We want to build a frame-supported gait-training exoskeleton for rehab hospitals: a rolling frame with powered hips and knees that gets patients up off a stool and walking along the corridor. Today that takes three therapists. The hospitals run the machines themselves and their own technicians repair them, so a worn joint drive has to come out with hand tools, and I'd like few different spares. Plan on 150 a year.

Patients are 1.50 to 1.90 m tall, up to 100 kg, with hips 320 to 390 mm across. They get strapped in sitting on a 500 mm stool, should be standing within 10 seconds, and then take a stride every three to four seconds. The longest legs must hang clear of the floor. The harness has to carry the whole patient (1,000 N), and each hand grip takes 500 N when they push themselves up. A therapist walks right behind and needs half a metre free at foot level. It has to go through 900 x 2,000 mm doors and weigh under 130 kg. Run it on a 48 V battery: two hours of training at about 200 W average. A stop must never drop the patient, and with a flat battery one therapist must be able to get them down by hand. Everything gets wiped with disinfectant.

Build cost should stay under 18,000 euros. We're a machining and assembly shop. There's money for three simple injection moulds and no more, and the assembly crew is four people.

The designer's answer:

**What the patient's body asks**

- Thigh and shank are each about 0.245 of body height, so 368 to 466 mm. The thigh adjusts from 370 to 490 and the shank from 375 to 505, in steps of 10. With 75 from ankle to sole, the leg measures 820 to 1,070.
- Sitting on a 500 stool puts the hip joint near 590. Hanging clear needs more than 1,070. The lift takes the hip from 558 to 1,108 between its buffers. The limit switches trip 10 before each end, at 568 and 1,098, which leaves 28 under the longest leg with its foot level, and 14 under the heel when the toes are held up by 10°.
- Lifted mass is about 50 kg of machine plus 100 kg of patient: 1,470 N.
- At heel strike the hip is 22° forward and the knee nearly straight. Patient's leg and machine's leg weigh about 26 kg, centred 0.15 m ahead of the hip: 26 × 9.81 × 0.15 = 38 N m.

**A frame that leaves the walkway open**

| Choice | Options | Outcome |
|---|---|---|
| Frame | Overhead hoist | Must clear a 1.90 m patient and a sling, so it won't pass a 2.0 m door |
| | One rear column | Stands where the therapist walks |
| | **Two side columns, no low cross member** | Chosen |
| Lift | One motor, cross shaft at the foot | Crosses the walkway |
| | Two screws of 5 mm lead | 500 rpm gives 42 mm/s: 13 s for 550 mm |
| | **Two screws of 10 mm lead** | 83 mm/s: 6.6 s |
| Joint drive | Linear actuator on a lever | Over the hip's 112° the lever falls to cos 56° = 0.56 at both ends |
| | **Strain wave drive on the axis** | Same torque at every angle |

The column spacing is squeezed from both sides. A turning castor sweeps a radius of 89.5. With columns 355 off centre, castors turned outward reach 889 overall, inside a 900 door. Turned inward, they leave the therapist 531. There is little room to move either way.

Only the rear pair steers; the front pair is fixed straight. A front castor turned inward would come within 3.6 of the sole at the widest hip setting, and a leg that flexes could put the patient's foot against a turning wheel. Fixed, the wheels stay 52 from the sole.

The patient hangs 330 ahead of the columns, and pushes up on grips that slide out to 850 ahead. With front castors 500 ahead the frame would tip: 1,000 N × 0.38 m = 380 N m against roughly 101 × 9.81 × 0.33 = 327 N m. A patient won't always slide the supports back first, so the front castors stand 600 ahead, with their wheels 32 behind that.

**Lifting, holding and winding down**

Each column holds a profile rail with two blocks, a 16 mm ball screw and a 150 W gear motor. At 2.6 N m a screw pushes 2π × 2.6 / 0.010 = 1,630 N before losses. The pair is rated at 2,800 N against the 1,470 N needed.

A 500 N grip load, slid fully out, acts about 0.9 m from the farther screw. Blocks 90 apart see 500 × 0.9 / 0.09 = 5 kN, nearly 6 with the machine's own weight, against a 17.8 kN rating.

Each motor's spring-applied brake gives 0.4 × 8 = 3.2 N m at the screw; the load needs 735 × 0.010 / 2π = 1.2 N m. With no power, two cranks on the screws' upper ends wind the patient down through the shut brakes: about (3.2 − 1.2) / 0.064 = 31 N plus gear friction, 10 mm a turn.

The column is an aluminium extrusion, 88 × 205. One die gives the bolt ports, panel grooves and raised lands; a welded box would need each added. The lands are then milled, with one shoulder to align the rail. Both columns are the same part, turned half round.

The 19 × 127 lift beam twists when both grips are loaded, slid out: 425 N m at each end gives about 30 MPa in shear and 0.6°, or 9 mm at the grip.

**One drive for four joints**

Hip and knee share a module, so hospitals stock one kind of drive and we build 600 a year. A frameless motor turns a 100 to 1 set rated at 47 N m, with 91 N m at peak. At 178°/s the motor runs at 2,967 rpm; it allows 3,500. The quickest stretch of the stride bends the knee 38° in 0.4 s, or 95°/s.

A crossed roller bearing carries the leg. Two encoders read rotor and output. Hips and knees have no brakes: in a stop the legs go free and the harness holds the patient.

**Fitting the leg and hips**

Aluminium bars slide in the links and ball lock pins hold them. At a pin hole the bar's section modulus is (19.05 − 6.1) × 31.75² / 6 = 2,176 mm³, or about 1,930 with its rounded corners, so 91 N m gives 47 MPa.

For hip width, one pinion between two racks moves both sides equally. Sixteen teeth of module 1 and half a turn each way give 25 mm a side; the pads stand 302 to 402 apart.

The ankle is passive. Its spring, squeezed by 10 mm at 22 N/mm on an 18 mm lever, holds the toes up with 4 N m.

**Pieces and processes**

| Pieces | Material | Process and what it asks |
|---|---|---|
| Base tubes, pedestals, seats, castor bosses | S235 | Saw, laser, turn, weld |
| Columns | 6063-T6 | Extrude; mill the lands, the ledge and the beam's slot |
| Lift blocks, carriages, beam | 6061-T6 | Mill from bar |
| Racks; pinion | 7075-T6; C45 | Mill; hob |
| Case shells | 5052-H32 | Laser and bend |
| Drive housings, hip plates, knee yokes | 7075-T6 | Mill |
| Output shafts; rotor shafts | 420; 303 stainless | Turn |
| Links; sliding bars | 6061-T6; 7075-T6 | Mill |
| Joint covers, four shapes | PA12 | Print and paint; no tool |
| Base covers, column caps; heel cups | ABS; PP | The three moulds: draft, side holes drilled afterwards |
| Ankle rockers | 42CrMo4 | Laser, harden, grind |
| Pads, cuffs, straps | Foam, coated cloth, webbing | Cut, laminate, sew |

Four joint covers would need four moulds, so they are printed. The three moulds go to pieces that fit both sides.

Bought: castors, rails, screws, motors, reducers, bearings, buckles, battery, stop buttons.

**Cables that cross moving joints**

A 6 mm cable hangs in a free loop at each hip and knee, held by clips at both ends. Free lengths are set at assembly: 520 at the hip and 410 at the knee. Lift cables run in a drag chain inside each column.

**Assembly and repair**

1. Weld and paint the bases; fit castors, the front pair lined up straight, and covers.
2. Fill each column from its open side and bolt it to its base.
3. Build width gear, boards and case on the beam.
4. Slide both sides onto the beam; close the columns.
5. Fit the arm supports; build the drives, join the legs and hang them on the hip arms.
6. Fit the harness; zero the encoders. Cables go in along the way, before the panel or cover over them.

To change a motor, open the thigh pad's two bands (at the hip) or take off the shin guard's post (at the knee), undo the cover's four screws, free the cable's clip and plugs, and undo six M3. Behind it, eight M4 and twelve M3 free the reducer.

**Check against the brief**

- Patients 1.50 to 1.90 m: met at 1.90; at 1.50 missed, as the shortest shank setting is 7 mm over the average proportion. The shank bar and its slot must give a shorter step, and that fit is to be tested.
- Hip width: met, 302 to 402.
- Stool, and legs clear: met, 568 to 1,098 between the switches, with 14 under the heel as the foot hangs; toes pushed down against the spring can touch, as the leg then measures up to 490 + 505 + 145 = 1,140. That needs more lift or an earlier ankle stop.
- Standing within 10 s: met, 6.6 s for full travel.
- Stride: joint speed met, 38° in an eighth of 3 s being 101°/s on average, against 178; hip torque with acceleration to be tested.
- Harness, 1,000 N: 500 N on one loop gives its rod 500 × 68 / 4 / 85 = 100 MPa. Sewn joints to be tested.
- Grips, 500 N each: slid out, the 24.9 rod sees about 180 MPa (yield 503) and the handle tube 94 (yield 215). Tipping: with the supports slid out, 1,000 N × 0.28 m = 280 N m works against roughly 102 × 9.81 × 0.42 = 420 N m; to be tested with the legs forward as in sitting.
- Half a metre at foot level: met, 618 between rails and 531 with the castors turned in.
- Doors: met, 802 wide, 889 with castors sideways, 1,552 high.
- Under 130 kg: 102 kg by a link-by-link estimate, which may prove 15 too low; to be weighed. At 117, the two front castors carry 96 kg each of their 110, as the rear pair keeps (117 × 0.42 − 100 × 0.28) / 0.83 = 25 kg.
- Two hours at 200 W: 400 Wh from 480 Wh when new. Worn to 80%, the pack holds 384, so it must be larger or be changed sooner; average draw to be tested.
- Stop: lift brakes hold; to be tested with a dummy.
- Lowering by one therapist: to be tested, since the two cranks must be wound in turn; how far one side may run ahead before the rails bind is to be worked out.
- Hand-tool repair and disinfectant: to be tested. Alcohol can craze the acrylic lamp lenses and sleeve ends, which would then need another plastic.
- 150 a year on three injection moulds: met in number; the mould for the base cover, 920 mm long, the arm pads' foam mould and the extrusion dies are not costed, and the buyer has yet to say if there is money for the last two.
- Assembly crew of four: not shown; the hours for 150 machines and their 600 drives have to be counted.
- Cost, under 18,000 euros: not costed; pieces and labour must be priced before release. The common drive, twin columns, printed covers and shared moulds serve it.

Weak spots still open: the fixed front castors, which make the frame harder to shift sideways at a stool (the hospitals are to be asked); the knee's cable brushing the column with the hip fully back and the knee bent about 58° (its clip or loop must change); and the hip drive, which can't hold a straight leg out level (26 × 9.81 × 0.41 = 105 N m, over its peak of 91), so the control must bar that pose.

I won't release the design until the frame has passed its tipping test.

design.py (build123d, millimetres) builds the pieces and their assembly, and ends with product, the parts list, where each made piece names the folder of its shop programs. Part 1 of 6:

FILE: design.py
"""Frame-supported gait-training exoskeleton: two lift columns on castors, a pelvis unit, two arm supports and two powered legs."""
import math
from collections import defaultdict

from build123d import *


# Stock
INCH = 25.4
SHEET, PLATE_3, PLATE_5, PLATE_6, PLATE_8, PLATE_10, PLATE_13 = 1.9, 3.04, 4.76, 6.35, 7.94, 9.53, 12.7
FLAT_BAR = 0.75 * INCH
PITCH = {2.5: 0.45, 3: 0.5, 4: 0.7, 5: 0.8, 6: 1, 8: 1.25, 10: 1.5, 12: 1.75}
CLEAR = {2.5: 2.7, 3: 3.4, 4: 4.5, 5: 5.5, 6: 6.6, 8: 9, 10: 11}
CAP_HEAD = {3: (5.5, 2.5), 4: (7, 3), 5: (8.5, 4), 6: (10, 5), 8: (13, 6), 10: (16, 8)}  # ISO 4762: head, key
BUTTON_HEAD = {2.5: (4.7, 1.4, 1.5), 3: (5.7, 1.65, 2), 4: (7.6, 2.2, 2.5), 6: (10.5, 3.3, 4)}  # ISO 7380: head, height, key
COUNTERBORE = {4: 7.8, 5: 9.5, 6: 11, 8: 14}
SUNK_HEAD, SUNK_KEY = 2.24, {3: 2, 4: 2.5, 5: 3, 6: 4, 8: 5}  # ISO 10642: head over thread, key
LEAD_IN, DEBURR, PRESS, DRAFT, BASE_DRAFT = 0.5, 0.25, 0.01, 1, 0.6
DRAFT_SLOPE, BASE_SLOPE = (math.tan(math.radians(angle)) for angle in (DRAFT, BASE_DRAFT))

# Base
BASE_FRONT, BASE_REAR, BASE_LOW, BASE_TOP, BASE_SWEEP, SEAM = -648, 273, 124, 176, 198, 283
BASE_WALL, NECK_W = 3, 86
CASTOR_Y, CASTOR_H, WHEEL_D, WHEEL_W, WHEEL_GAP, TRAIL = (-600, 226), 128, 100, 19, 40, 32  # the front pair is fixed straight, clear of the wearer's feet
TUBE_W, TUBE_H, TUBE_WALL, TUBE_R, TUBE_Y = 3.25 * INCH, 1.5 * INCH, INCH / 8, 6, (-630, 256)
TUBE_TOP, SEAT_LOW = CASTOR_H + TUBE_H, SEAM - PLATE_13
PEDESTAL = (3 * INCH, 6 * INCH)
BOSS_D = 24
BOSS_PROFILE = [(6, 0), (BOSS_D / 2 - 0.6, 0), (BOSS_D / 2 - 0.1, 0.5), (BOSS_D / 2 - 0.1, 40.5), (BOSS_D / 2 - 0.6, 41), (6, 41)]
SKIRT_SCREWS = [(y, 143) for y in (-585, -440, -150, 40)]
SEAM_SCREWS = [(y, SEAM - PLATE_13 / 2) for y in (-72, 72)]

# Column: x points outward from its middle
COLUMN_X, COLUMN_W, COLUMN_D, COLUMN_R, COLUMN_WALL, COLUMN_TOP, HEIGHT = 355, 88, 205, 10, 4, 1453, 1550
PANEL_SHOWS, PANEL_W, PANEL_T, PANEL_X, LIP = 142, 151, 4, 39.4, 2.3
PORTS = [(x, y) for x in (-22, 22) for y in (-89, 89)]
LAND_X, RAIL_Y, RIB_Y, SCREW_X, SCREW_Y = -29, 42, -63, 2, -38
RAIL_MID, RAIL_L, RAIL_H, RUNNER_TOP, RUNNER_Z = 935, 740, 17.5, 30, (-45, 45)  # size 20 profile rail
RAIL_HOLES = [RAIL_MID + 60 * k for k in range(-6, 7)]
RUNNER_HOLES = [(y, z) for y in (-16, 16) for z in (-18, 18)]
LIFT_DOWN, LIFT_UP, LEAD, LIFT_RPM = 340, 210, 10, 500  # at the top the longest leg hangs 38 clear of the floor
FENCE_Y, FENCE, LAND_STOCK = RAIL_Y + 10, (4, 3), 0.8  # rail and blocks lie on milled lands, against one milled shoulder
LANDS = [(RIB_Y - 6.5, RIB_Y + 6.5), (RAIL_Y - 11, FENCE_Y)]
MOUNT_Z, THRUST_TOP, SCREW_L, SCREW_END = 463, 550, 635, 76
THRUST_Z, STEADY_Z, COUPLING_Z, HUB_AT = THRUST_TOP - FLAT_BAR, THRUST_TOP + SCREW_L, MOUNT_Z + 40, 9
LIFT_KEY, KEY_FLOOR = 10, 3.2  # DIN 6885 keys 3 x 3 in 10 mm shafts
CRANK_HEX, CRANK_D, CRANK_L, CRANK_THROW, PLUG_HOLE = 8, 8, 320, 64, 16  # emergency lowering
CRANK_HOLES, CRANK_AT, CRANK_CLIPS, CLIP_RISE = [(SCREW_X, SCREW_Y), (-SCREW_X, -SCREW_Y)], (-32, 420), (480, 680), 11
BLOCK_W, BLOCK_Y, BLOCK_FOOT = 2.125 * INCH, (-70.5, FENCE_Y), 16
LEDGE_Z, LEDGE_DEPTH, LEDGE_GROOVE, LEDGE_R = 490, 3, 18, 8.5  # a groove across both lands; the thrust block's heels stand on its lower wall
BLOCK_HEEL, HEEL_CORNER, BLOCK_ARCH = (2.8, 9), 8, (-46, 22)
STEADY_END, STEADY_LEG, STEADY_SCREWS = -16, (-52, 60), (28, 52)  # the carriage's upper part passes beside the steady block
THRUST_SCREWS = (FLAT_BAR / 2, -14)
SLOT_W, SLOT_ENDS, SLOT_LIP, COLUMN_CLIPS = 23, (540, 1330), (25, 1), (640, 860, 1080)
FLANGE_PCD, NUT_PCD, NUT_ANGLES = 40, 38, (45, 90, 135, 225, 270, 315)
CARRIAGE_X, CARRIAGE_T, CARRIAGE_H, LUG_H, NUT_LUG = LAND_X + RUNNER_TOP, 22, 170, 35, (-70, -12, 19)
# At each end of the lift the nut's lug passes a sensor 3 mm off its face, meets a buffer 10 mm on
BUFFER_H, POST_L, LOW_STOPS, HIGH_STOPS = 25, 20, ((12, 2), (12, 26)), ((15, -60), (-11, -62))
LIMIT, LIMIT_FACE, LIMIT_SCREWS, LIMIT_SINK, LIMIT_EARLY = (8, 12, 28), 6, (9, 17), 2, 10
# The lift cable runs in a drag chain. It bends away from the ball screw, and its fixed run lies between the column's ports
CHAIN, CHAIN_R, CHAIN_X, CHAIN_Y, CHAIN_END, CHAIN_SCREWS = (15, 10), 48, 5, 93, (11, 26), (-5, 5)
ANCHOR_Z, ANCHOR_RIB, ANCHOR_FOOT, HORN_Z, CHAIN_BEND_Z, BAY_CLIPS = 1045, (-35, 61, 10), 6, 120, 1260, (420, 630, 840)
HORN_Y = CHAIN_Y - 2 * CHAIN_R + CHAIN[1] / 2
GRAB_D, GRAB_WALL, GRAB_R, GRAB_START, GRAB_KNEE, GRAB_Y = INCH, 2, 50, 55, 175, 245
GRAB_LOW, GRAB_HIGH, GRAB_SCREWS = SEAT_LOW - GRAB_D / 2, COLUMN_TOP + PLATE_10 + GRAB_D / 2, (65, 89)
PLUG_R, PLUG_L = GRAB_D / 2 - GRAB_WALL - 0.15, 44
PLUG_PROFILE = [(0, 0), (PLUG_R - 0.5, 0), (PLUG_R, 0.5), (PLUG_R, PLUG_L - 0.5), (PLUG_R - 0.5, PLUG_L), (0, PLUG_L)]
CAP_WALL, CAP_SCREW_X, CAP_BEVEL = 2.5, 32, 1.2

# Pelvis
BEAM_Z, BEAM_H, BEAM_X = 1000, 5 * INCH, COLUMN_X + CARRIAGE_X
BEAM_BOLTS, BEAM_DOWELS = (-48, -18, 18, 48), (-33, 33)
CASE_X, CASE_FRONT, CASE_REAR, CASE_H, CASE_R = 188, -170, 130, 186, 16
CASE_SEAM, CASE_SCREWS = (CASE_FRONT + CASE_REAR) / 2, (-125, -60, 20, 85)
VENT, VENT_Z = (30, 4), 948
SEAL_W, SEAL_WEB, SEAL_LIP, SEAL_SQUEEZE = 12, 1.5, 1.4, 0.2  # an H section shuts the top seam; the bottom one drains
SLEEVE_X, SLEEVE_D, SLEEVE_H = (188.5, 308.5), 52, 180
ARM_Z, RACK_Y, RACK_D, RACK_H, RACK_X = 1015, -127, 2 * INCH, 1.25 * INCH, (-75, 234)
MODULE, TEETH, RACK_GAPS, KNOB_TURN = 1, 16, 21, 180  # half a turn each way ends on an index hole
PITCH_R = MODULE * TEETH / 2
WIDTH_TRAVEL = PITCH_R * math.radians(KNOB_TURN)
RACK_Z, RACK_STOP_X, RACK_BOLTS = PITCH_R - MODULE + RACK_H / 2, 90, (RACK_Y - 15, RACK_Y + 15)
SPACER_L, SPACER_X, SPACER_BOLTS, SPACER = 76, 158, (-33, 33), (1.5 * INCH, 3.5 * INCH)
GUIDE_X, GUIDE_H, GUIDE_REAR = 180, 106, -FLAT_BAR / 2 - SPACER_L
GUIDE_POCKET, SPACER_BORE = (20, 120, 40, 8), 25  # save weight
GUIDE_FLOOR, GUIDE_FRONT = RACK_Y + RACK_D / 2 + 0.1, RACK_Y - RACK_D / 2 - 0.1
LID_FRONT = GUIDE_FRONT - PLATE_10
LID_SCREWS = [(x, z) for x in (-155, -70, 70, 155) for z in (-46, 0, 46)]
SIDE_SCREWS, BACK_POSTS, BACK_POST = (RACK_Y - 13, RACK_Y + 13), [(x, z) for x in (-45, 45) for z in (-42, 42)], (8.4, 18, 20)
PINION_Y, PINION_FACE, PINION_L, PINION_PIN = GUIDE_FRONT + 0.2, 30, 50.6, 42
PINION_PROFILE = [(4.5, 0), (8.5, 0), (9, 0.5), (9, PINION_FACE), (6.7, PINION_FACE), (6.7, PINION_L), (4.5, PINION_L), (4, PINION_L - 0.5), (4, 0.5)]
INDEX_R, INDEX_HOLES, INDEX_PCD, INDEX_T, KNOB_R, KNOB_SCREW, SHAFT_FLAT = 30, 18, 30, 10, 65, 17, 3
INDEX_PROFILE = [(5, 0), (41, 0), (41, INDEX_T - 1), (40, INDEX_T), (5.5, INDEX_T), (5, INDEX_T - 0.5)]
KNOB_Y = CASE_REAR + INDEX_T + 1.1
KNOB_HUB, KNOB_L = 22, 24
SHAFT_Y, SHAFT_L, SHAFT_R = -160, 324, 5 / 32 * INCH  # ground bar
FLAT_ENDS = [KNOB_Y + KNOB_SCREW - SHAFT_Y + half for half in (-4, 4)]
SHAFT_PROFILE = [(0, 0), (3.5, 0), (SHAFT_R, 0.5), (SHAFT_R, SHAFT_L - 0.5), (3.5, SHAFT_L), (0, SHAFT_L)]
STOP_BUTTONS, SWITCH_AT, SOCKET_AT, PORT_AT, GROMMET_AT = [(-130, 1042), (130, 1042)], (-88, 1056), (88, 1056), (92, 1010), (134, -68)
PENDANT, PENDANT_AT, PENDANT_EXIT, HOLDER_WALL, HOLDER_H, HOLDER_SCREWS = (26, 50, 125), (82, 935), (-160, 60), 3, 45, (14, 34)
STAND_W, STAND_SCREWS, CASE_TOP = 120, [(-40, 96), (40, 96)], BEAM_Z + CASE_H / 2
STAND_PATH = [(110, CASE_TOP + 16), (110, CASE_TOP + SHEET / 2, 2 + SHEET / 2), (82, CASE_TOP + SHEET / 2, 2 + SHEET / 2), (46, CASE_TOP + 62)]
CONTACTOR, CONTACTOR_AT, CONTACTOR_SCREWS = (40, 48), (-55, 1040), [(-27, 0), (27, 0)]
RESISTOR, RESISTOR_AT, RESISTOR_SCREWS = (65, 47, 26), (65, 1038), [(-17.5, -18.5), (17.5, 18.5)]  # the beam is its heat sink
GROMMET_D, CLIP_REACH, CLIP_LEGS, SPACER_CLIPS = 16, 11.5, 1.6, (-15, 15)  # a 16 mm hole lets the plugs through
BATTERY, BATTERY_Y, TRAY_Z, TRAY_W = (280, 70, 72), 79, 914, 260
BATTERY_SCREWS, TRAY_SCREWS = [(x, y) for x in (-120, 120) for y in (-22, 22)], [(x, 950) for x in (-110, 0, 110)]
TRAY_PATH = [((FLAT_BAR + SHEET) / 2, 960), ((FLAT_BAR + SHEET) / 2, TRAY_Z, 2 + SHEET / 2), (116, TRAY_Z)]
BOARD_T = 1.6
SERVO_BOARD, MAIN_BOARD, BOARD_MARGIN, ENCODER_D, ENCODER_PCD = (96, 52), (104, 80), 5, 57, 50
POWER_BOARD, MAIN_BOARD_AT, LIFT_BOARD_AT = (130, 100), (80, 1012), (72, 976)
MAIN_BOARDS = {1: ("Controller board", MAIN_BOARD), -1: ("Power board", POWER_BOARD)}

# Harness
BACK_Y, BACK_Z, BACK_PAD, BACK_PLATE = LID_FRONT - BACK_POST[2], 1105, (310, 390, 26, 36), (286, 366, 24)
BACK_FACE = BACK_Y - PLATE_6 - BACK_PAD[2]
LINING, BINDING = 0.5, 6  # belt, cuffs and strap pads: foam laminated between two plies of wipeable coated cloth, and bound all round
BELT_Z, BELT_H, BELT_T, BELT_X, BELT_D, BELT_R, BELT_FLAP = 990, 120, 8 + 2 * LINING, 149, 230, 95, 30
CLOTH, WEBBING, STRAP_W, SHOULDER_X, SHOULDER_W, SHOULDER_Z = 1, 2, 50, 116, 60, 1325
STRAP_BAR, BAR_SCREWS, BAR_ROOM = (44, 16), (-13, 13), SHEET + BUTTON_HEAD[4][1]
PLY, SEWN_LAP = WEBBING + 0.2, 80  # a fixed end is folded round its rod or bar and box-stitched over this length
TAILS = {"Waist": 340, "Thigh": 230, "Shank": 160, "Chest": 120}  # webbing to let out: for a waist of 1120, a thigh of 560 and a calf of 460
BUCKLE_BAR, BUCKLE_BAR_D, BUCKLE_LIFT = 19, 6, 4
STRAP_ROD_D, STRAP_PITCH, EAR_W = 0.375 * INCH, 68, 16  # the straps hang on round rods, clear of the plate's edges
STRAP_ROD_Y, ON_ROD = BACK_Y + STRAP_ROD_D / 2, (STRAP_ROD_D + WEBBING) / 2
GIRTH_X, GIRTH_Z, GIRTH_FACE = (BACK_PAD[0] + WEBBING) / 2 + PLY, (BELT_Z, 1115), BACK_FACE - PLY - WEBBING
LEG_TAB_X, LEG_TAB_TOP = SHOULDER_X - STRAP_PITCH, BACK_Z + (BACK_PAD[1] + WEBBING) / 2 + PLY
TOP_ROD_Z, LOW_ROD_Z = LEG_TAB_TOP - ON_ROD, 908
STRAP_RODS = [(0, LOW_ROD_Z), *[(s * (SHOULDER_X - STRAP_PITCH / 2), TOP_ROD_Z) for s in (1, -1)]]
GIRTH_RODS = [(s * (GIRTH_X - ON_ROD), z) for z in GIRTH_Z for s in (1, -1)]
STRAP_EARS = [(x + k * STRAP_PITCH, z) for x, z in STRAP_RODS for k in (-1, 0, 1)]
GIRTH_EARS = [(x, z + k * STRAP_PITCH / 2) for x, z in GIRTH_RODS for k in (-1, 1)]
SHOULDER_PATH = [(STRAP_ROD_Y + ON_ROD, TOP_ROD_Z), (STRAP_ROD_Y + ON_ROD, SHOULDER_Z, 14), (-347, SHOULDER_Z, 72), (-395, 1180, 150), (-374, 1060, 40),
                 (GIRTH_FACE - WEBBING / 2, 1060, 25), (GIRTH_FACE - WEBBING / 2, GIRTH_Z[1] + STRAP_W / 2)]
# Open as drawn. Each leg strap goes under the seat and up the groin to its tab, the riser that comes round the flank from the top rod
LEG_STRAP_END, LEG_TAB_END, LEG_PAD_W, LEG_PAD_ENDS = 262, 940, 66, (277, 882)

# Hip arms and arm supports: heights from ARM_Z
HIP_X, HIP_Y, HIP_Z = 224, -330, 898
HIP_ARM_X = HIP_X - 1
HIP_BOLTS, HIP_DOWELS = [(a, b) for a in (-17, 17) for b in (-16, 16)], (-20, 20)
CLAMP_Y, CLAMP, CLAMP_R = -279, (1.75 * INCH, 58, 2.5 * INCH), 3
CLAMP_BOLTS = [(y, z) for y in (-20, 20) for z in (-22, 22)]
CLAMP_DOWELS, CLAMP_PIN = (-23, 23), (8, 28)  # they carry the moment of a wearer who leans on a grip
ROD_D, ROD_BORE, ROD_X, ROD_Y, ARM_TRAVEL, ARM_STEP = 24.9, 25, HIP_ARM_X + FLAT_BAR + CLAMP[0] / 2, (-388, -60), 100, 20
KEYWAY_FLOOR, KEY_SINK, DOG_D, DOG_L, STAR_TURNS, STAR_OUT = 8.8, 7, 5.5, 4, 4, 8
ROD_BUSH = (ROD_BORE, 28, 20)
THUMB_Y, KNUCKLE_Y, KNUCKLE_W, KNUCKLE_LOW, KNUCKLE_STEP, KNUCKLE_BOLTS = -375, -310, 36, -33, 8, (-436, -462)
HANDLE_X, BRACKET_W, BRACKET_Y, BRACKET_TOP, HANDLE_BOLT, HANDLE_SCREW, PAD_SCREW = 300, 44, (-582, -417), 27, -545, -568, -483
ARM_PAD, ARM_PAD_Y, ARM_PAD_SEAM, BRACKET_SEAM, BRACKET_R = (95, 285, 28, 46), -502, 10, (11, 0.6), 5
LOCK_SCREW_Z, KNUCKLE_END, KNUCKLE_SCREW, KNUCKLE_STUD = -22, -476, (HANDLE_X - 8, -18), (HANDLE_X - 14, -420)
HANDLE_D, HANDLE_WALL, HANDLE_Y, HANDLE_RUN, HANDLE_R, HANDLE_BEND, HANDLE_RISE, HANDLE_LEAN = 0.875 * INCH, 4, -524, 164, 55, 84, 136, 9
GRIP_D, GRIP_BORE, GRIP_L, GRIP_END = 30, 21.6, 130, 6

# Crossed roller bearing, as sold; a seal in each side of the gap between its rings keeps the reducer's grease in
ROLLER_D = 35  # bore
ROLLER_OD = 95  # outer diameter
ROLLER_B = 15  # width
ROLLER_PITCH = 66  # rollers' circle
ROLLER_ROLLER = 6.0  # roller diameter, about
ROLLER_N = 8  # holes in each ring
ROLLER_PCI = 45  # inner ring's holes' circle
ROLLER_TH = 4  # inner ring's thread, right through
ROLLER_PCO = 83  # outer ring's holes' circle
ROLLER_HOLE = 4.5  # outer ring's screw hole
ROLLER_HEAD = 8  # counterbore diameter
ROLLER_SINK = 4.4  # counterbore depth

# Stop button, as sold
ESTOP_D = 22  # threaded body in the hole
ESTOP_COLLAR = 29.5  # collar diameter
ESTOP_COLLAR_H = 11  # collar height
ESTOP_HEAD = 40  # mushroom head diameter
ESTOP_HEAD_H = 19  # head height
ESTOP_RISE = 39  # head's top above the panel, without a key
ESTOP_TRAVEL = 5  # travel to the latch
ESTOP_KEY_D = 0  # lock barrel in the head, 0 for twist release
ESTOP_PANEL = 2  # panel thickness that it is drawn for
ESTOP_MAX_PANEL = 5  # thickest panel
ESTOP_NUT = 29  # fixing ring diameter
ESTOP_NUT_H = 6  # fixing ring height
ESTOP_DEEP = 47  # depth behind the panel's front, without solder tabs
ESTOP_BLOCK_W = 10  # width of one contact block
ESTOP_BLOCK_L = 38  # length of the contact blocks
ESTOP_BLOCKS = 2  # contact blocks side by side
ESTOP_SCREW = 5.5  # head of a terminal screw, turned from behind (0: solder tabs)
ESTOP_TERM_W = 0  # solder tab's width (0: screw terminals)
ESTOP_TERM_T = 0  # solder tab's thickness
ESTOP_TERM_L = 0  # solder tab's length

# Ball lock pin, as sold
LOCK_D, LOCK_GRIP, LOCK_TIP, LOCK_SHOULDER, LOCK_HANDLE = 6, 50, 7, (10, 2), (18, 13)

# GX12 and GX16 sockets, as sold: thread, flange, length before and behind the panel's back
TABLET_PORT, CHARGE_PORT = (12, 15, 9.5, 10), (16, 19, 11.5, 12)
PORT_NUT, PORT_NUT_T, PORT_PANEL = {12: 14, 16: 18}, 2, 2

# Strain relief bush, as sold: its hole and the hole's flats, the thickest panel, its head, its length, and the lead that it grips
RELIEF_HOLE, RELIEF_FLATS, RELIEF_PANEL, RELIEF_HEAD, RELIEF_HEAD_T, RELIEF_L, PENDANT_LEAD = 12, 10.8, 2.4, 15, 6.4, 16, 6

# Board standoff, as sold
PILLAR_M = 3  # both threads, major diameter
PILLAR_PITCH = 0.5  # thread pitch
PILLAR_L = 6  # length of the hexagon, the height that it gives
PILLAR_STUD = 6  # stud length
PILLAR_AF = 5.5  # width across flats
PILLAR_DEPTH = 4.5  # female thread depth

# Drive module: z points outward along the joint's axis, the link hangs toward -y
DISC_D, DISC_Z, DISC_T = 116, -11, 10
RIM_D, HOUSING_D, HOUSING_TOP, LINK_TOP, LUG_T, LUG_W, LUG_END = 113, 104, 43, 15.2, 12, 56, -100
SPLINE_D, SPLINE_Z, SPLINE_W, SPLINE_PCD, FLEX_Z, FLEX_BOSS, FLEX_PCD, RATIO = 85, 27, 7, 75, 17, 3.5, 26, 100  # flat strain wave set, size 25
FLEX_PINS, FLEX_PIN_SEAT = (29, 4, 22.5), 6.5  # circle, count and first angle of the dowels that carry the torque
MOTOR_PCD, MOTOR_FLANGE, MOTOR_TOP, CAP_PCD, STACK_Z, LEADS_Z, ENCODER_Z = 95, 47, 64, 76, 46.5, 59.5, 70
LEAD_NOTCH, LEAD_NOTCH_DEPTH = (-3.5, 3.5, -42, -34), 7  # the stator's lead drops into it, with its plug on
ROTOR_BEARINGS, MAGNET_Z, KEY_Z = (39.5, 57.5), 66.2, 30.5
CAP_RELIEF_R, CAP_RELIEF = 10.5, 0.5  # the motor cap is sunk under the rotor's magnet ring
# The wave washer's 85 N outweigh the wave generator's thrust of 73 N; past that, the thrust ring lands in the cap before the magnet ring nears its sensors
THRUST_RING, ROTOR_FLOAT, WAVE_WASHER = (18.8, 23.8, 0.76), 0.2, (17.8, 21.8, 1.2)
WASHER_Z = ROTOR_BEARINGS[1] + 5 + THRUST_RING[2]
# The encoder rod is glued into a reamed seat, runs in a bearing in the rotor's end, and has its magnet sunk in its tip
ENCODER_ROD, ROD_SEAT, MAGNET_SEAT, ROD_BEVEL, PILOT_BEARING, PILOT_Z = (4.99, 5, MAGNET_Z + 2), 5.02, 4.1, 0.2, (5, 9, 3), 60.5
STOP_R, HIP_RANGE, KNEE_RANGE, ANKLE_RANGE = 52, (-20, 92), (0, 110), (-30, 20)  # the hip stops a finger gap short of the handle
LUG_SCREWS, LUG_DOWELS, LUG_CLIP, CLIP_POST = [(x, y) for x in (-22, 22) for y in (-68, -92)], [(-22, -80), (22, -80)], -80, 15
STOP_SEAT, JOURNAL_R, ROTOR_END = 11.5, 7.5 + PRESS / 2, 24.8
OUTPUT_PROFILE = [(0, -5), (9.5, -5), (9.99, -4.5), (9.99, -3), (27, -3), (27, 0), (17.49, 0), (17.49, FLEX_Z - 0.5), (17, FLEX_Z), (7.99, FLEX_Z), (7.99, 19.5),
                  (7.5, 20), (ROD_SEAT / 2, 20), (ROD_SEAT / 2, ENCODER_ROD[1]), (0, ENCODER_ROD[1])]
MOTOR_HOUSING_PROFILE = [(11, 35), (14, 35), (14, 37.5), (42, 37.5), (42.48, 38.3), (42.48, 39.2), (41.3, 39.2), (41.3, 41.2), (42.48, 41.2), (42.48, HOUSING_TOP),
                         (52, HOUSING_TOP), (52, MOTOR_FLANGE), (41, MOTOR_FLANGE), (41, MOTOR_TOP), (35.5, MOTOR_TOP), (35.02, MOTOR_TOP - 0.5), (35.02, STACK_Z),
                         (34, STACK_Z), (34, 44.5), (12.4, 44.5), (12 - PRESS / 2, 44.1), (12 - PRESS / 2, ROTOR_BEARINGS[0]), (10.5, ROTOR_BEARINGS[0]), (10.5, 35.5)]
MOTOR_CAP_PROFILE = [(12.4, ROTOR_BEARINGS[1]), (16, ROTOR_BEARINGS[1]), (16, 62.5), (34.6, 62.5), (35, 62.9), (35, MOTOR_TOP), (41, MOTOR_TOP), (41, MOTOR_TOP + 2),
                     (28, MOTOR_TOP + 2), (28, ENCODER_Z), (22, ENCODER_Z), (22, MOTOR_TOP + 2), (CAP_RELIEF_R + CAP_RELIEF, MOTOR_TOP + 2),
                     (CAP_RELIEF_R, MOTOR_TOP + 2 - CAP_RELIEF), (8.8, MOTOR_TOP + 2 - CAP_RELIEF), (8.8, WASHER_Z + WAVE_WASHER[2]),
                     (11.1, WASHER_Z + WAVE_WASHER[2]), (11.1, WASHER_Z + ROTOR_FLOAT), (12, WASHER_Z + ROTOR_FLOAT), (12, 57.9)]
ROTOR_PROFILE = [(2.9, ROTOR_END), (5.7, ROTOR_END), (5.99, 25.1), (5.99, 25.9), (5.75, 25.9), (5.75, SPLINE_Z), (5.99, SPLINE_Z), (5.99, SPLINE_Z + SPLINE_W),
                 (7.1, SPLINE_Z + SPLINE_W), (JOURNAL_R, 34.7), (JOURNAL_R, 44.5), (8.9, 44.5), (8.9, 45.3), (21.5, 45.3), (21.5, STACK_Z), (19.98, STACK_Z), (19.98, 56),
                 (19.5, 56.5), (8.9, 56.5), (8.9, ROTOR_BEARINGS[1]), (JOURNAL_R, ROTOR_BEARINGS[1]), (JOURNAL_R, MAGNET_Z - 0.4), (7.1, MAGNET_Z), (5.98, MAGNET_Z),
                 (5.98, MAGNET_Z + 2), (4.8, MAGNET_Z + 2), (4.5 - PRESS / 2, MAGNET_Z + 1.7), (4.5 - PRESS / 2, PILOT_Z), (3.9, PILOT_Z), (2.9, PILOT_Z - 1)]

# Links
COVER_D, COVER_LOW, COVER_TOP, COVER_WALL, BADGE_D, BADGE_T, BADGE_SINK = 120, 7, 76.5, 2.5, 98, 0.76, 0.3
LINK_W, LINK_LOW, SLEEVE_TOP, END_CAP, COLLAR_L, COLLAR_W = 64, -9, 57, 6, 32, LOCK_GRIP - 0.4
BULGE, BULGE_TOP, LENS, LENS_AT, ENTRY_Z = 5, 46, (34, 12, 2), (-80, 36), 57
LAMP_BOARD, LAMP_X, LAMP_HOLES, LAMP_SOCKET = (25, 28), 20.5, [(-8.5, -10), (-8.5, 10)], (2, 0)  # lies right behind the lens
THIGH_SLEEVE, SHANK_SLEEVE, THIGH_BULGE, SHANK_BULGE = 240, 218, 218, 172
THIGH, THIGH_RANGE, SHANK, SHANK_RANGE, LENGTH_STEP = 390, (370, 490), 395, (375, 505), 10
BAR_W, BAR_R, BAR_Z, THIGH_BAR, SHANK_BAR, BAR_STOP = 1.25 * INCH, 4.5, 5.6, (66, 293), (56, 313), 10  # cold-finished bar
SOCKET_W, SOCKET_TOP, SOCKET_OUT, CUFF_Y, CUFF_SCREWS = 46, 96, 22, 81, (-7, 7)
SOCKET_PINS, SOCKET_TAPER = [(-9, CUFF_Y - 8), (9, CUFF_Y + 8)], (3.5, 12)  # the dowels carry the knee's torque: tight in the yoke, a slip fit in the bar
SOCKET_FLOOR = THIGH_BAR[0] - 1  # stays clear of the bar's sawn end
DRAG_PAD, DRAG_SINK = (10, 3), 2.5  # squeezed by 0.35, it holds an unpinned bar with some 70 N
KEEPER_Y, KEEPER_SCREWS = -153, [(x, y) for x in (-22, 22) for y in (-28, 28)]
COLLAR_SCREWS, COVER_SCREWS, COVER_SCREW_Z = [(x, y) for x in (-20.4, 20.4) for y in (-11, 11)], (-104, -162), 11
EXIT_AT, EXIT_W, BANDS, BAND_W = (1, 27.5), 11, (-128, -196), 36
CLIP_TURN = 40  # the collar's clip aims the cable rearward, so that the knee's loop stands off the turning cover
# Service loops of the hybrid cables, for the whole range of hip and knee at every hip width and thigh length: a point of the free cable, and its way there
HIP_LOOP = ((195, -70, 720), (1, 0.4, -0.1))  # on the left; drawn as it hangs by its weight
KNEE_LOOP = [((55, 115, 8), (1, 0.2, -1.2)), ((142, 172, -30), (1, -0.1, 0.7))]  # from the knee, along the thigh
PLUNGER_THREAD, PLUNGER_TRAVEL, INDEX_HOLE = 10, 6, 6.1
SIDE_PAD, HIP_PAD_AT, THIGH_PAD_Y = (120, 165, 36, 58), (20, 68), -142
THIGH_CUFF, SHANK_CUFF, CUFF_T = (70, 58, 105), (64, 48, 120), 10 + 2 * LINING  # half width over the strap, corner, height
CRADLE_AT, THIGH_CUFF_AT, THIGH_STRAP_AT, SHANK_CUFF_AT, SHANK_STRAP_AT = 104, 96, 123, -111, -125  # from the knee
LEG_Z = DISC_Z - PLATE_5 - THIGH_CUFF[0]
GUARD_Y, GUARD_PLATE, GUARD_ARM_H, GUARD_SLOT, GUARD_RIB = -96, (100, 62, 11), 36, 56, (84, 8, 8)
GUARD_TONGUE = (30, 6)  # the tongue holds the strap
POST_H, POST_REACH, POST_FOOT, POST_END, POST_RELIEF = 1.5 * INCH, SHANK_CUFF[0] + GUARD_PLATE[2], LINK_LOW - 9.5, (-30, 18), 5
POST_SCREWS, GUARD_SCREWS = [(x, y) for x in (-24, 24) for y in (-12, 12)], (-22, 10)

# Ankle and foot: from the ankle's axis
ANKLE_H, SOLE_T, INSOLE_T, FORK_W, FORK_D, FORK_TOP, FORK_SLOT = 75, 6, 3, 38, 60, 16, 15
FOOT_TOP = -ANKLE_H + SOLE_T + PLATE_6
TOE_UP = 10  # the spring holds the foot so far up, until 4 N m push it down
ANKLE_SWING = [limit - TOE_UP for limit in ANKLE_RANGE]
ROCKER_T, ROCKER_BORE, ROCKER_LOW, ROCKER_REAR, STOP_FACE = PLATE_13, 11.95, 12, 22, (-26, -14)
STEM_W, STEM_TOP, STEM_SINK, STEM_SCREWS, ANKLE_CLAMP = 24, 104, 3, (68, 92), (1.625 * INCH, 1.25 * INCH)
ANKLE_Z = BAR_Z - FLAT_BAR / 2 + STEM_SINK - ROCKER_T / 2
ANKLE_PIN, ANKLE_PIN_BEVEL = (11.98, 40), 1.2  # ground within 12 f7, the shaft of an ISO 3547 bush
ANKLE_BUSH, ANKLE_WASHER = (12, 12, 20, 0.04), (12.2, 20, 1)  # the pin is fast in the rocker and runs in both cheeks
FORK_FLOOR, CAM_R, FORK_CLIP = 23, 4, (13, FORK_D / 2, -34)
TAPPET_STROKE = (ROCKER_REAR - CAM_R) * math.sin(math.radians(-ANKLE_SWING[0])) + (ROCKER_LOW - CAM_R) * (math.cos(math.radians(ANKLE_SWING[0])) - 1)
SPRING_Y, SPRING_D, SPRING_WIRE, SPRING_COILS, SPRING_FREE, SPRING_BORE, TAPPET_HEAD = 14.5, 18, 2.8, 8, 54.6, 18.6, 6
SPRING_L = -FOOT_TOP - ROCKER_LOW - TAPPET_HEAD
TAPPET_END = TAPPET_STROKE - SPRING_L - TAPPET_HEAD  # its stem lands on the footplate at full plantarflexion
TAPPET_PROFILE = [(0, TAPPET_END), (5.4, TAPPET_END), (5.9, TAPPET_END + 0.5), (5.9, -TAPPET_HEAD - 0.25), (6.15, -TAPPET_HEAD), (9.2, -TAPPET_HEAD), (9.2, -0.3), (8.9, 0), (0, 0)]
FORK_SCREWS = [(x, y) for x in (-12, 12) for y in (-23, 23)]
FOOT_X, FOOT_W, HEEL, TOE, HEEL_R, HEEL_FLOOR = ANKLE_Z - LEG_Z, 108, 85, -160, 48, 40
HEEL_SCREWS, INSTEP_Y, INSTEP_TOP, SENSORS_Y = [(-18, 58), (18, 58)], -78, 22, (20, -125)
RATCHET_SCREWS, RATCHET_BASE = (-6, 6), 6
HEEL_WALL, HEEL_RIVETS, RIVET_D = 3.6, [(-12, 14), (16, 14)], 4
FOOT_COIL, FOOT_COIL_AT = (6, 8, 12), (48, -272, 36)  # radius, pitch and turns of the coiled lead; its top, from the knee
FOOT_LEAD = 4  # a clip of its size grips it at each end of the coil
INSTEP_PATH = [(-FOOT_W / 2 - 1.5, -73), (-FOOT_W / 2 - 1.5, -12, 45), (-26, INSTEP_TOP - 1.5, 30), (20, INSTEP_TOP - 1.5)]
LADDER_PATH = [(FOOT_W / 2 + 1.5, -73), (FOOT_W / 2 + 1.5, INSTEP_TOP + RATCHET_BASE + 1.5, 32), (-30, INSTEP_TOP + RATCHET_BASE + 1.5)]

POSE = {"left": (19, 16), "right": (-3, 3)}

# Training: hip flexion on the way to the seat; hip, knee and ankle at each eighth of a stride, from heel strike
SITTING, SOLE_DIP = [14, 28, 42, 56], 4
GAIT = [(22, 5, -3), (15, 12, -3), (3, 7, 4), (-7, 5, 12), (-14, 10, 16), (0, 48, 14), (22, 58, 14), (29, 36, 8)]

X, Y, Z = Vector(1, 0, 0), Vector(0, 1, 0), Vector(0, 0, 1)
UP, DOWN = (Align.CENTER, Align.CENTER, Align.MIN), (Align.CENTER, Align.CENTER, Align.MAX)
CUT = Mode.SUBTRACT


# Sketches and features that many pieces share

def circle_of(pcd, count, start=0):
    return [polar(pcd / 2, start + 360 * k / count) for k in range(count)]


def polar(radius, angle):
    return radius * math.cos(math.radians(angle)), radius * math.sin(math.radians(angle))


def board_holes(size):
    return [(a * (size[0] / 2 - BOARD_MARGIN), b * (size[1] / 2 - BOARD_MARGIN)) for a in (-1, 1) for b in (-1, 1)]


def heading(start, end):
    return (Vector(end[:2]) - Vector(start[:2])).normalized()


def corner(before, at, after):
    """The ways into and out of a corner, and the angle by which it turns left."""
    a, b = heading(before, at), heading(at, after)
    return a, b, math.atan2(a.cross(b).Z, a.dot(b))


def outline(points, plane=Plane.XY):
    """A closed sketch through corners (x, y) or (x, y, radius)."""
    corners = []
    for k, point in enumerate(points):
        a, b, turn = corner(points[k - 1], point, points[(k + 1) % len(points)])
        reach = point[2] * math.tan(abs(turn) / 2) if len(point) > 2 else 0
        corners.append((Vector(point[:2]) - a * reach, Vector(point[:2]) + b * reach, a))
    with BuildSketch(plane) as sketch:
        with BuildLine():
            for k, (start, end, way) in enumerate(corners):
                if (start - corners[k - 1][1]).length > 1e-6:
                    Line(corners[k - 1][1], start)
                if (end - start).length > 1e-6:
                    TangentArc(start, end, tangent=way)
        make_face()
    return sketch.sketch


def oblong(x0, x1, y0, y1, radius=0, plane=Plane.XY):
    return outline([(x0, y0, radius), (x1, y0, radius), (x1, y1, radius), (x0, y1, radius)], plane)


def midway(a, b):
    return (a[0] + b[0]) / 2, (a[1] + b[1]) / 2


def beside(path, shift):
    """A path with rounded corners, moved to its left."""
    side = []
    for k in range(1, len(path) - 1):
        a, b, turn = corner(*path[k - 1:k + 2])
        at = Vector(path[k][:2]) + Z.cross(a + b).normalized() * (shift / math.cos(turn / 2))
        side.append((at.X, at.Y, path[k][2] - shift * math.copysign(1, turn)))
    first, last = Vector(path[0]) + Z.cross(heading(*path[:2])) * shift, Vector(path[-1]) + Z.cross(heading(*path[-2:])) * shift
    return [(first.X, first.Y), *side, (last.X, last.Y)]


def strip(path, thickness, plane=Plane.XY):
    """The section of a bent strip about its middle line."""
    return outline(beside(path, thickness / 2) + beside(path, -thickness / 2)[::-1], plane)


def first_stretch(path, length):
    """The start of a path, cut off at a length."""
    kept, at = [path[0]], Vector(path[0])
    for before, point, after in zip(path, path[1:], path[2:]):
        (way, onward, turn), radius = corner(before, point, after), point[2]
        reach = radius * math.tan(abs(turn) / 2)
        straight = (Vector(point[:2]) - at).length - reach
        bent = (length - straight - 3) / radius
        if bent < abs(turn):
            if bent > 0:
                reach = radius * math.tan(bent / 2)
                at, way, length = at + way * (straight + reach), way.rotate(Axis.Z, math.degrees(math.copysign(bent, turn))), reach + 3
                kept.append((at.X, at.Y, radius))
            break
        kept.append(point)
        at, length = Vector(point[:2]) + onward * reach, length - straight - radius * abs(turn)
    else:
        way = heading(*path[-2:])
    return [*kept, tuple(at + way * length)[:2]]


def folded(path, bar_d, side, lap=SEWN_LAP, under=False):
    """Webbing whose start goes round a bar on its left (side 1) or right and lies back on itself: on the bar's side, or under it."""
    way, r, low = heading(*path[:2]), (bar_d + WEBBING) / 2, -PLY * under
    slope = math.tan(math.radians(30))
    eye = [((3 * r - PLY) * slope, PLY, 1.6 * WEBBING), (r * slope, 2 * r, r), (-r, 2 * r, r), (-r, 0, r)]
    eye = [(*tuple(Vector(path[0]) + way * along + Z.cross(way) * (side * (low + out)))[:2], radius) for along, out, radius in eye]
    back = first_stretch(beside(path, side * (low or PLY)), lap)
    return [*back[:0:-1], *(eye[::-1] if under else eye), *path[1:]]


def loop_path(half_x, half_y, radius, tail):
    """The strap of a belt or cuff, with its buckle at -y: sewn to one bar, and drawn through the other with a tail."""
    x, y, r = half_x - WEBBING / 2, half_y - WEBBING / 2, radius - WEBBING / 2
    bar, ends = Vector(BUCKLE_BAR, -half_y - BUCKLE_LIFT), []
    to_bar = bar - Vector(x - r, r - y)
    for s, off in ((1, (BUCKLE_BAR_D + WEBBING) / 2 - PLY), (-1, (BUCKLE_BAR_D + WEBBING) / 2)):
        slant = math.atan2(to_bar.X, -to_bar.Y) + math.acos((r + off) / to_bar.length)
        ends.append([(s * (bar.X - off * math.sin(slant)), bar.Y + off * math.cos(slant)), (s * x, r - y - r * math.tan(math.pi / 4 - slant / 2), r), (s * x, y, r)])
    sewn = folded(ends[0] + ends[1][::-1], BUCKLE_BAR_D, -1, under=True)
    return folded(sewn[::-1], BUCKLE_BAR_D, 1, tail)


def wrap_path(half_x, half_y, radius, thickness, flap):
    """The padding inside such a strap: at -y one end wraps over the other."""
    x, y, r = (size - WEBBING - thickness / 2 for size in (half_x, half_y, radius))
    step = thickness + 0.3
    return [(flap, -y), (-x, -y, r), (-x, y, r), (x, y, r), (x, step - y, r), (step - x, step - y, r - step), (step - x, -1)]


def disc(diameter, low, high, at=((0, 0),), mode=Mode.ADD):
    with Locations(*[(x, y, low) for x, y in at]):
        Cylinder(diameter / 2, high - low, align=UP, mode=mode)


def holes(diameter, depth, mouths, along=-Z, sink=0):
    """Holes from their mouths along a direction; sink is the diameter of a 90 degree lead-in or countersink."""
    with Locations(*[Plane(mouth, z_dir=along).location for mouth in mouths]):
        Cylinder(diameter / 2, depth, align=UP, mode=CUT)
        if sink:
            Cone(sink / 2, diameter / 2, (sink - diameter) / 2, align=UP, mode=CUT)


def seat(diameter, depth, mouths, along=-Z):
    holes(diameter, depth, mouths, along, diameter + 2 * LEAD_IN)


def tapped(size, depth, mouths, along=-Z):
    """Blind threads, with the core hole running on under them."""
    holes(round(size - PITCH[size] + 0.001, 1), depth + 2 * PITCH[size], mouths, along)
    holes(size, depth, mouths, along)


def counterbored(size, depth, head_depth, mouths, along=-Z):
    holes(CLEAR[size], depth, mouths, along)
    holes(COUNTERBORE[size], head_depth, mouths, along)


def countersunk(size, depth, mouths, along=-Z):
    holes(CLEAR[size], depth, mouths, along, SUNK_HEAD * size)


def at_z(points, z):
    return [(x, y, z) for x, y in points]


# Base

def make_base_tube():
    with BuildPart() as tube:
        with BuildSketch(Plane.XZ.offset(-TUBE_Y[1])):
            with Locations((0, CASTOR_H + TUBE_H / 2)):
                RectangleRounded(TUBE_W, TUBE_H, TUBE_R)
                RectangleRounded(TUBE_W - 2 * TUBE_WALL, TUBE_H - 2 * TUBE_WALL, TUBE_R - TUBE_WALL, mode=CUT)
        extrude(amount=TUBE_Y[1] - TUBE_Y[0])
        chamfer(tube.faces().filter_by(Axis.Y).edges(), DEBURR)
        holes(BOSS_D, TUBE_H, [(0, y, TUBE_TOP) for y in CASTOR_Y])
        for d, places in ((17, PORTS), (11, [(0, GRAB_SCREWS[1])])):  # ways for the bolts of column and grab rail, and their driver
            holes(d, TUBE_H, at_z(places, CASTOR_H), Z, d + 2 * DEBURR)
        for s in (-1, 1):
            holes(3, TUBE_WALL, [(s * TUBE_W / 2, y, z) for y, z in SKIRT_SCREWS], X * -s)
    return tube.part


def make_castor_boss():  # takes an M12 castor stem
    with BuildPart() as boss:
        revolve(outline(BOSS_PROFILE, Plane.XZ), Axis.Z)
    return boss.part


def make_pedestal():
    with BuildPart() as pedestal:
        with BuildSketch(Plane.XY.offset(TUBE_TOP)):
            RectangleRounded(*PEDESTAL, TUBE_R)
            RectangleRounded(PEDESTAL[0] - 2 * TUBE_WALL, PEDESTAL[1] - 2 * TUBE_WALL, TUBE_R - TUBE_WALL, mode=CUT)
        extrude(amount=SEAT_LOW - TUBE_TOP)
        with BuildSketch(Plane.XZ.offset(-PEDESTAL[1] / 2)):  # cradle for the grab rail
            with Locations((0, SEAT_LOW)):
                SlotCenterToCenter(GRAB_D, GRAB_D + 0.4, rotation=90)
        extrude(amount=TUBE_WALL, mode=CUT)
    return pedestal.part


SEAT_W, SEAT_D = NECK_W - 0.2 - 2 * BASE_WALL, COLUMN_D - 1.4 - 2 * BASE_WALL


def make_column_seat():
    with BuildPart() as plate:
        with BuildSketch(Plane.XY.offset(SEAT_LOW)):
            RectangleRounded(SEAT_W, SEAT_D, 8)
            RectangleRounded(50, 120, 10, mode=CUT)
        extrude(amount=PLATE_13)
        holes(CLEAR[10], PLATE_13, at_z(PORTS, SEAM))
        holes(6, PLATE_13, [(0, GRAB_SCREWS[1], SEAM)])
        for s in (-1, 1):
            tapped(3, 7, [(s * SEAT_W / 2, y, z) for y, z in SEAM_SCREWS], X * -s)
    return plate.part


def base_half_width(z):
    return NECK_W / 2 + (SEAM - z) * BASE_SLOPE


def base_form(i=0):
    """The base cover's outside, or with i the room under that wall."""
    neck, top, low = (COLUMN_D - 1) / 2, SEAM - 0.5, BASE_LOW
    side = [(BASE_FRONT + i, low - 2), (BASE_FRONT + 1 + i, BASE_TOP - i, 12 - i), (-neck - 1.5 + i, BASE_SWEEP - i, 45 + i), (-neck + i, top + 2), (neck - i, top + 2),
            (neck + 1.5 - i, BASE_TOP - i, 20 + i), (BASE_REAR - 1 - i, BASE_TOP - i, 12 - i), (BASE_REAR - i, low - 2)]
    with BuildPart() as form:
        loft([outline(side, Plane((s * (base_half_width(0) - i), 0, 0), x_dir=Y, z_dir=(1, 0, s * BASE_SLOPE))) for s in (-1, 1)], ruled=True)
        fillet([e for e in form.edges() if abs(e.center().X) > 1 and low + 1 < e.center().Z < top - 1], COLUMN_R - i)
        extrude(oblong(-COLUMN_W, COLUMN_W, BASE_FRONT - 5, BASE_REAR + 5, 0, Plane.XY.offset(low)), top - low, dir=Z, mode=Mode.INTERSECT)
    return form.part


def base_moulding():
    with BuildPart() as moulding:
        add(base_form())
        add(base_form(BASE_WALL), mode=CUT)
    return moulding.part


def make_base_cover():
    with BuildPart() as cover:
        add(base_moulding())
        for s in (-1, 1):
            holes(CLEAR[3], 8, [(s * (base_half_width(z) + 1), y, z) for y, z in SKIRT_SCREWS + SEAM_SCREWS], X * -s)
        holes(27, 10, [(0, COLUMN_D / 2 + 3, GRAB_LOW)], -Y)
    return cover.part

# Column and lift

def column_section(stock=0):
    """With stock, the profile as it is extruded."""
    half_w, half_d = COLUMN_W / 2, COLUMN_D / 2
    with BuildSketch() as section:
        RectangleRounded(COLUMN_W, COLUMN_D, COLUMN_R)
        RectangleRounded(COLUMN_W - 2 * COLUMN_WALL, COLUMN_D - 2 * COLUMN_WALL, COLUMN_R - COLUMN_WALL, mode=CUT)
        for land in LANDS:  # for the rail and the blocks
            add(oblong(-half_w + 1, LAND_X + stock, *land, stock))
        add(oblong(-half_w + 1, LAND_X + FENCE[1], FENCE_Y - stock, FENCE_Y + FENCE[0]))
        add(oblong(-half_w + 1, ANCHOR_RIB[0], FENCE_Y, ANCHOR_RIB[1] + ANCHOR_RIB[2] / 2, 1))
        add(oblong(PANEL_X - PANEL_T / 2 - 0.3 - LIP, half_w - 1, -PANEL_W / 2 - 4, PANEL_W / 2 + 4, 1))
        with Locations((PANEL_X, 0)):
            Rectangle(PANEL_T + 0.6, PANEL_W + 1, mode=CUT)
            Rectangle(20, PANEL_SHOWS, mode=CUT)
        for x, y in PORTS:
            wall = math.copysign(half_d - 1, y)
            add(outline([(x - 8.5, wall), (x - 8.5, y - math.copysign(8.5, y), 8), (x + 8.5, y - math.copysign(8.5, y), 8), (x + 8.5, wall)]))
        with Locations(*PORTS):
            Circle((10 - PITCH[10]) / 2, mode=CUT)
    return section.sketch


def limit_places():
    """The middle of each sensor's face; its body points down."""
    lug = BEAM_Z - CARRIAGE_H / 2
    return lug - LIFT_DOWN + LIMIT_EARLY, lug + LUG_H + LIFT_UP - LIMIT_EARLY


def block_screws():
    rows = (MOUNT_Z + FLAT_BAR / 2, *[THRUST_Z + z for z in THRUST_SCREWS])
    return [(y, z) for y in (RIB_Y, RAIL_Y) for z in rows] + [(RIB_Y, STEADY_Z + z) for z in STEADY_SCREWS]


def make_column():
    with BuildPart() as column:
        extrude(Pos(0, 0, SEAM) * column_section(), COLUMN_TOP - SEAM, dir=Z)
        way = oblong(-SLOT_W / 2, SLOT_W / 2, *SLOT_ENDS, 6, Plane.YZ.offset(-COLUMN_W / 2))  # leaves a finger 30 mm beyond the beam's sleeve at each end
        extrude(way, COLUMN_WALL, dir=X, mode=CUT)
        holes(10, 24, at_z(PORTS, SEAM), Z)
        holes(10, 24, at_z(PORTS, COLUMN_TOP))
        tapped(5, 10, [(LAND_X, RAIL_Y, z) for z in RAIL_HOLES] + [(LAND_X, RIB_Y, z) for z in COLUMN_CLIPS], -X)
        groove = oblong(-PANEL_SHOWS / 2, PANEL_SHOWS / 2, LEDGE_Z, LEDGE_Z + LEDGE_GROOVE, LEDGE_R, Plane.YZ.offset(LAND_X - LEDGE_DEPTH))
        extrude(groove, LEDGE_DEPTH + FENCE[1], dir=X, mode=CUT)
        tapped(6, 10.6, [(LAND_X, y, z) for y, z in block_screws()], -X)
        tapped(3, 8, [(LAND_X, RIB_Y, z - below) for z in limit_places() for below in LIMIT_SCREWS], -X)
        tapped(4, 6, [(*ANCHOR_RIB[:2], ANCHOR_Z + z) for z in CHAIN_SCREWS], -X)
    return column.part


def make_wood_panel():
    with BuildPart() as panel:
        Box(PANEL_T, PANEL_W, COLUMN_TOP - SEAM - 0.4, align=UP)
    return panel.part


def lift_block():
    """The bar that spans a column's two lands."""
    extrude(oblong(LAND_X, LAND_X + BLOCK_W, *BLOCK_Y), FLAT_BAR, dir=Z)
    counterbored(6, BLOCK_W, BLOCK_W - BLOCK_FOOT, [(LAND_X + BLOCK_W, y, FLAT_BAR / 2) for y in (RIB_Y, RAIL_Y)], -X)


FLANGE_HOLES = [(SCREW_X + x, SCREW_Y + y) for x, y in circle_of(FLANGE_PCD, 4, 45)]
NUT_HOLES = [polar(NUT_PCD / 2, a) for a in NUT_ANGLES]


def make_motor_mount():
    with BuildPart() as block:
        lift_block()
        seat(26, FLAT_BAR, [(SCREW_X, SCREW_Y, 0)], Z)
        holes(CLEAR[4], FLAT_BAR, at_z(FLANGE_HOLES, FLAT_BAR))
    return block.part


def make_thrust_block():  # seats two 7001 bearings
    with BuildPart() as block:
        lift_block()
        low, (heel, high) = LEDGE_Z - THRUST_Z, BLOCK_HEEL
        extrude(oblong(LAND_X, LAND_X + BLOCK_FOOT, *BLOCK_Y), -low, dir=-Z)
        with BuildSketch(Plane.XY.offset(low)):
            add(oblong(LAND_X - heel, LAND_X, *BLOCK_Y))
            add(oblong(LAND_X - LEDGE_GROOVE, LAND_X, BLOCK_ARCH[0] - LEDGE_R - 1, BLOCK_ARCH[1] + LEDGE_R + 1, LEDGE_R), mode=CUT)
        extrude(amount=high)
        extrude(oblong(LAND_X - heel, LAND_X + BLOCK_FOOT, *BLOCK_ARCH), -low, dir=-Z, mode=CUT)
        corner_cut = [(BLOCK_Y[0], low), (BLOCK_Y[0] + HEEL_CORNER, low), (BLOCK_Y[0], low + HEEL_CORNER)]  # clears the groove's round end
        extrude(outline(corner_cut, Plane.YZ.offset(LAND_X - heel)), heel + BLOCK_FOOT, dir=X, mode=CUT)
        holes(CLEAR[6], BLOCK_FOOT, [(LAND_X + BLOCK_FOOT, y, THRUST_SCREWS[1]) for y in (RIB_Y, RAIL_Y)], -X)
        seat(28 - PRESS, 16, [(SCREW_X, SCREW_Y, FLAT_BAR)])
        holes(24, FLAT_BAR, [(SCREW_X, SCREW_Y, FLAT_BAR)])
        tapped(4, 9, at_z(FLANGE_HOLES, FLAT_BAR))
        holes(6, FLAT_BAR, at_z(LOW_STOPS, FLAT_BAR))
    return block.part


def make_steady_block():  # lets a 6000 bearing float
    with BuildPart() as block:
        extrude(oblong(LAND_X, LAND_X + BLOCK_W, BLOCK_Y[0], STEADY_END), FLAT_BAR, dir=Z)
        extrude(oblong(LAND_X, LAND_X + BLOCK_FOOT, BLOCK_Y[0], STEADY_LEG[0]), STEADY_LEG[1], dir=Z)
        holes(CLEAR[6], BLOCK_FOOT, [(LAND_X + BLOCK_FOOT, RIB_Y, z) for z in STEADY_SCREWS], -X)
        seat(26.02, 9, [(SCREW_X, SCREW_Y, 0)], Z)
        holes(22, FLAT_BAR, [(SCREW_X, SCREW_Y, FLAT_BAR)])
        tapped(6, 14, at_z(HIGH_STOPS, 0), Z)
    return block.part


def make_bearing_cap():
    with BuildPart() as cap:
        extrude(oblong(-21, 21, -21, 21, 5), PLATE_3, dir=Z)
        holes(24, PLATE_3, [(0, 0, PLATE_3)])
        countersunk(4, PLATE_3, at_z(circle_of(FLANGE_PCD, 4, 45), PLATE_3))
    return cap.part


DUCT_Z = 1077


def make_carriage():
    outer, low, (tip, root, back), top = CARRIAGE_X + CARRIAGE_T, -CARRIAGE_H / 2, NUT_LUG, HORN_Z + CHAIN_END[0]
    with BuildPart() as carriage:
        horn = [(HORN_Y + 12, -low, 9), (HORN_Y + 12, top, 4), (HORN_Y, top), (HORN_Y, -low - 3, 9), (root, -low - 16, 4)]  # carries the drag chain's end
        extrude(outline([(tip, low), (66, low, 4), (66, -low, 4), *horn, (root, low + LUG_H, 9), (tip, low + LUG_H)], Plane.YZ.offset(CARRIAGE_X)), CARRIAGE_T, dir=X)
        extrude(oblong(tip, root, low, low + LUG_H, 0, Plane.YZ.offset(CARRIAGE_X)), back, dir=-X)
        seat(28.05, 46, [(SCREW_X, SCREW_Y, low)], Z)
        tapped(5, 12, [(SCREW_X + x, SCREW_Y + y, low) for x, y in NUT_HOLES], Z)
        counterbored(5, CARRIAGE_T, 11, [(outer, RAIL_Y + y, mid + z) for mid in RUNNER_Z for y, z in RUNNER_HOLES], -X)
        counterbored(8, CARRIAGE_T, 9, [(outer, 0, z) for z in BEAM_BOLTS], -X)
        tapped(3, 8, [(CHAIN_X, HORN_Y, HORN_Z + z) for z in CHAIN_SCREWS], Y)
        holes(6.02, CARRIAGE_T, [(outer, 0, z) for z in BEAM_DOWELS], -X)
    return carriage.part


def make_chain_anchor():  # reaches round the column's port to the drag chain's fixed end
    (x, y, rib), face, (near, far) = ANCHOR_RIB, CHAIN_Y - CHAIN[1] / 2, (CHAIN_X + s * CHAIN[0] / 2 for s in (-1, 1))
    with BuildPart() as anchor:
        hook = [(x, y - rib / 2 + 0.5), (x + ANCHOR_FOOT, y - rib / 2 + 0.5), (x + ANCHOR_FOOT, 72, 4), (far, 72, 4), (far, face), (near, face), (near, 79, 4), (x, 79, 2)]
        extrude(outline(hook), FLAT_BAR / 2, both=True)
        holes(CLEAR[4], ANCHOR_FOOT, [(x + ANCHOR_FOOT, y, z) for z in CHAIN_SCREWS], -X)
        tapped(3, 8, [(CHAIN_X, face, z) for z in CHAIN_SCREWS], -Y)
    return anchor.part


def make_head_plate():
    with BuildPart() as plate:
        with BuildSketch():
            RectangleRounded(COLUMN_W - 2, COLUMN_D - 2, COLUMN_R - 2)
            with Locations((PANEL_X + 4, 0), (-PANEL_X - 4, 0)):  # the wood panel draws out through here
                RectangleRounded(PANEL_T + 10, PANEL_W + 4, 1.5, mode=CUT)
        extrude(amount=PLATE_10)
        holes(CLEAR[10], PLATE_10, at_z(PORTS, PLATE_10))
        holes(6, PLATE_10, [(0, y, PLATE_10) for y in GRAB_SCREWS])
        holes(13, PLATE_10, at_z(CRANK_HOLES, PLATE_10))  # the one over the screw guides the crank
        tapped(3, 7, [(s * CAP_SCREW_X, COLUMN_D / 2 - 1, PLATE_10 / 2) for s in (-1, 1)], -Y)
    return plate.part


CAP_W, CAP_D = COLUMN_W - 1.6 + 2 * CAP_WALL, COLUMN_D - 1.6 + 2 * CAP_WALL


def cap_form(i=0):
    """The cap's outside, or with i the room under that wall."""
    with BuildPart() as form:
        with BuildSketch():
            RectangleRounded(CAP_W - 2 * i, CAP_D - 2 * i, COLUMN_R - i)
        extrude(amount=HEIGHT - COLUMN_TOP - i, taper=DRAFT)
        fillet(form.edges().group_by(Axis.Z)[-1], 4 - i)
        if not i:
            chamfer(form.edges().group_by(Axis.Z)[0], CAP_BEVEL)
    return form.part


def rail_notch():
    half, high = GRAB_D / 2, GRAB_HIGH - COLUMN_TOP + GRAB_D / 2 + 0.6
    with BuildPart() as notch:
        extrude(outline([(-half - 2.5, 0), (half + 2.5, 0), (half, high, half), (-half, high, half)], Plane.XZ), CAP_D, dir=Y)
    return notch.part


def cap_moulding():
    with BuildPart() as moulding:
        add(cap_form())
        add(cap_form(CAP_WALL), mode=CUT)
        add(rail_notch(), mode=CUT)
    return moulding.part


def make_column_cap():
    with BuildPart() as cap:
        add(cap_moulding())
        holes(CLEAR[3], 2 * CAP_WALL, [(s * CAP_SCREW_X, CAP_D / 2, PLATE_10 / 2) for s in (-1, 1)], -Y)
        holes(PLUG_HOLE, CAP_WALL, at_z(CRANK_HOLES, HEIGHT - COLUMN_TOP))
    return cap.part


GRAB_PATH = [(GRAB_START, GRAB_LOW), (GRAB_KNEE, GRAB_LOW), (GRAB_Y, GRAB_LOW + GRAB_Y - GRAB_KNEE), (GRAB_Y, GRAB_HIGH - GRAB_Y + GRAB_KNEE), (GRAB_KNEE, GRAB_HIGH), (GRAB_START, GRAB_HIGH)]


def make_grab_rail():
    with BuildPart() as rail:
        with BuildLine(Plane.YZ):
            FilletPolyline(*GRAB_PATH, radius=GRAB_R)
        with BuildSketch(Plane((0, *GRAB_PATH[0]), z_dir=Y)):
            Circle(GRAB_D / 2)
            Circle(GRAB_D / 2 - GRAB_WALL, mode=CUT)
        sweep()
        holes(CLEAR[6], GRAB_D + 2, [(0, GRAB_SCREWS[1], SEAT_LOW + 1)] + [(0, y, GRAB_HIGH + GRAB_D / 2 + 1) for y in GRAB_SCREWS])
    return rail.part


def make_rail_plug():  # keeps the bolts from crushing the tube
    with BuildPart() as plug:
        revolve(outline(PLUG_PROFILE, Plane.XZ), Axis.Z)
        holes(7, GRAB_D, [(0, GRAB_D / 2, y - GRAB_START) for y in GRAB_SCREWS], -Y)
    return plug.part


# Pelvis

SLEEVE_MID = sum(SLEEVE_X) / 2
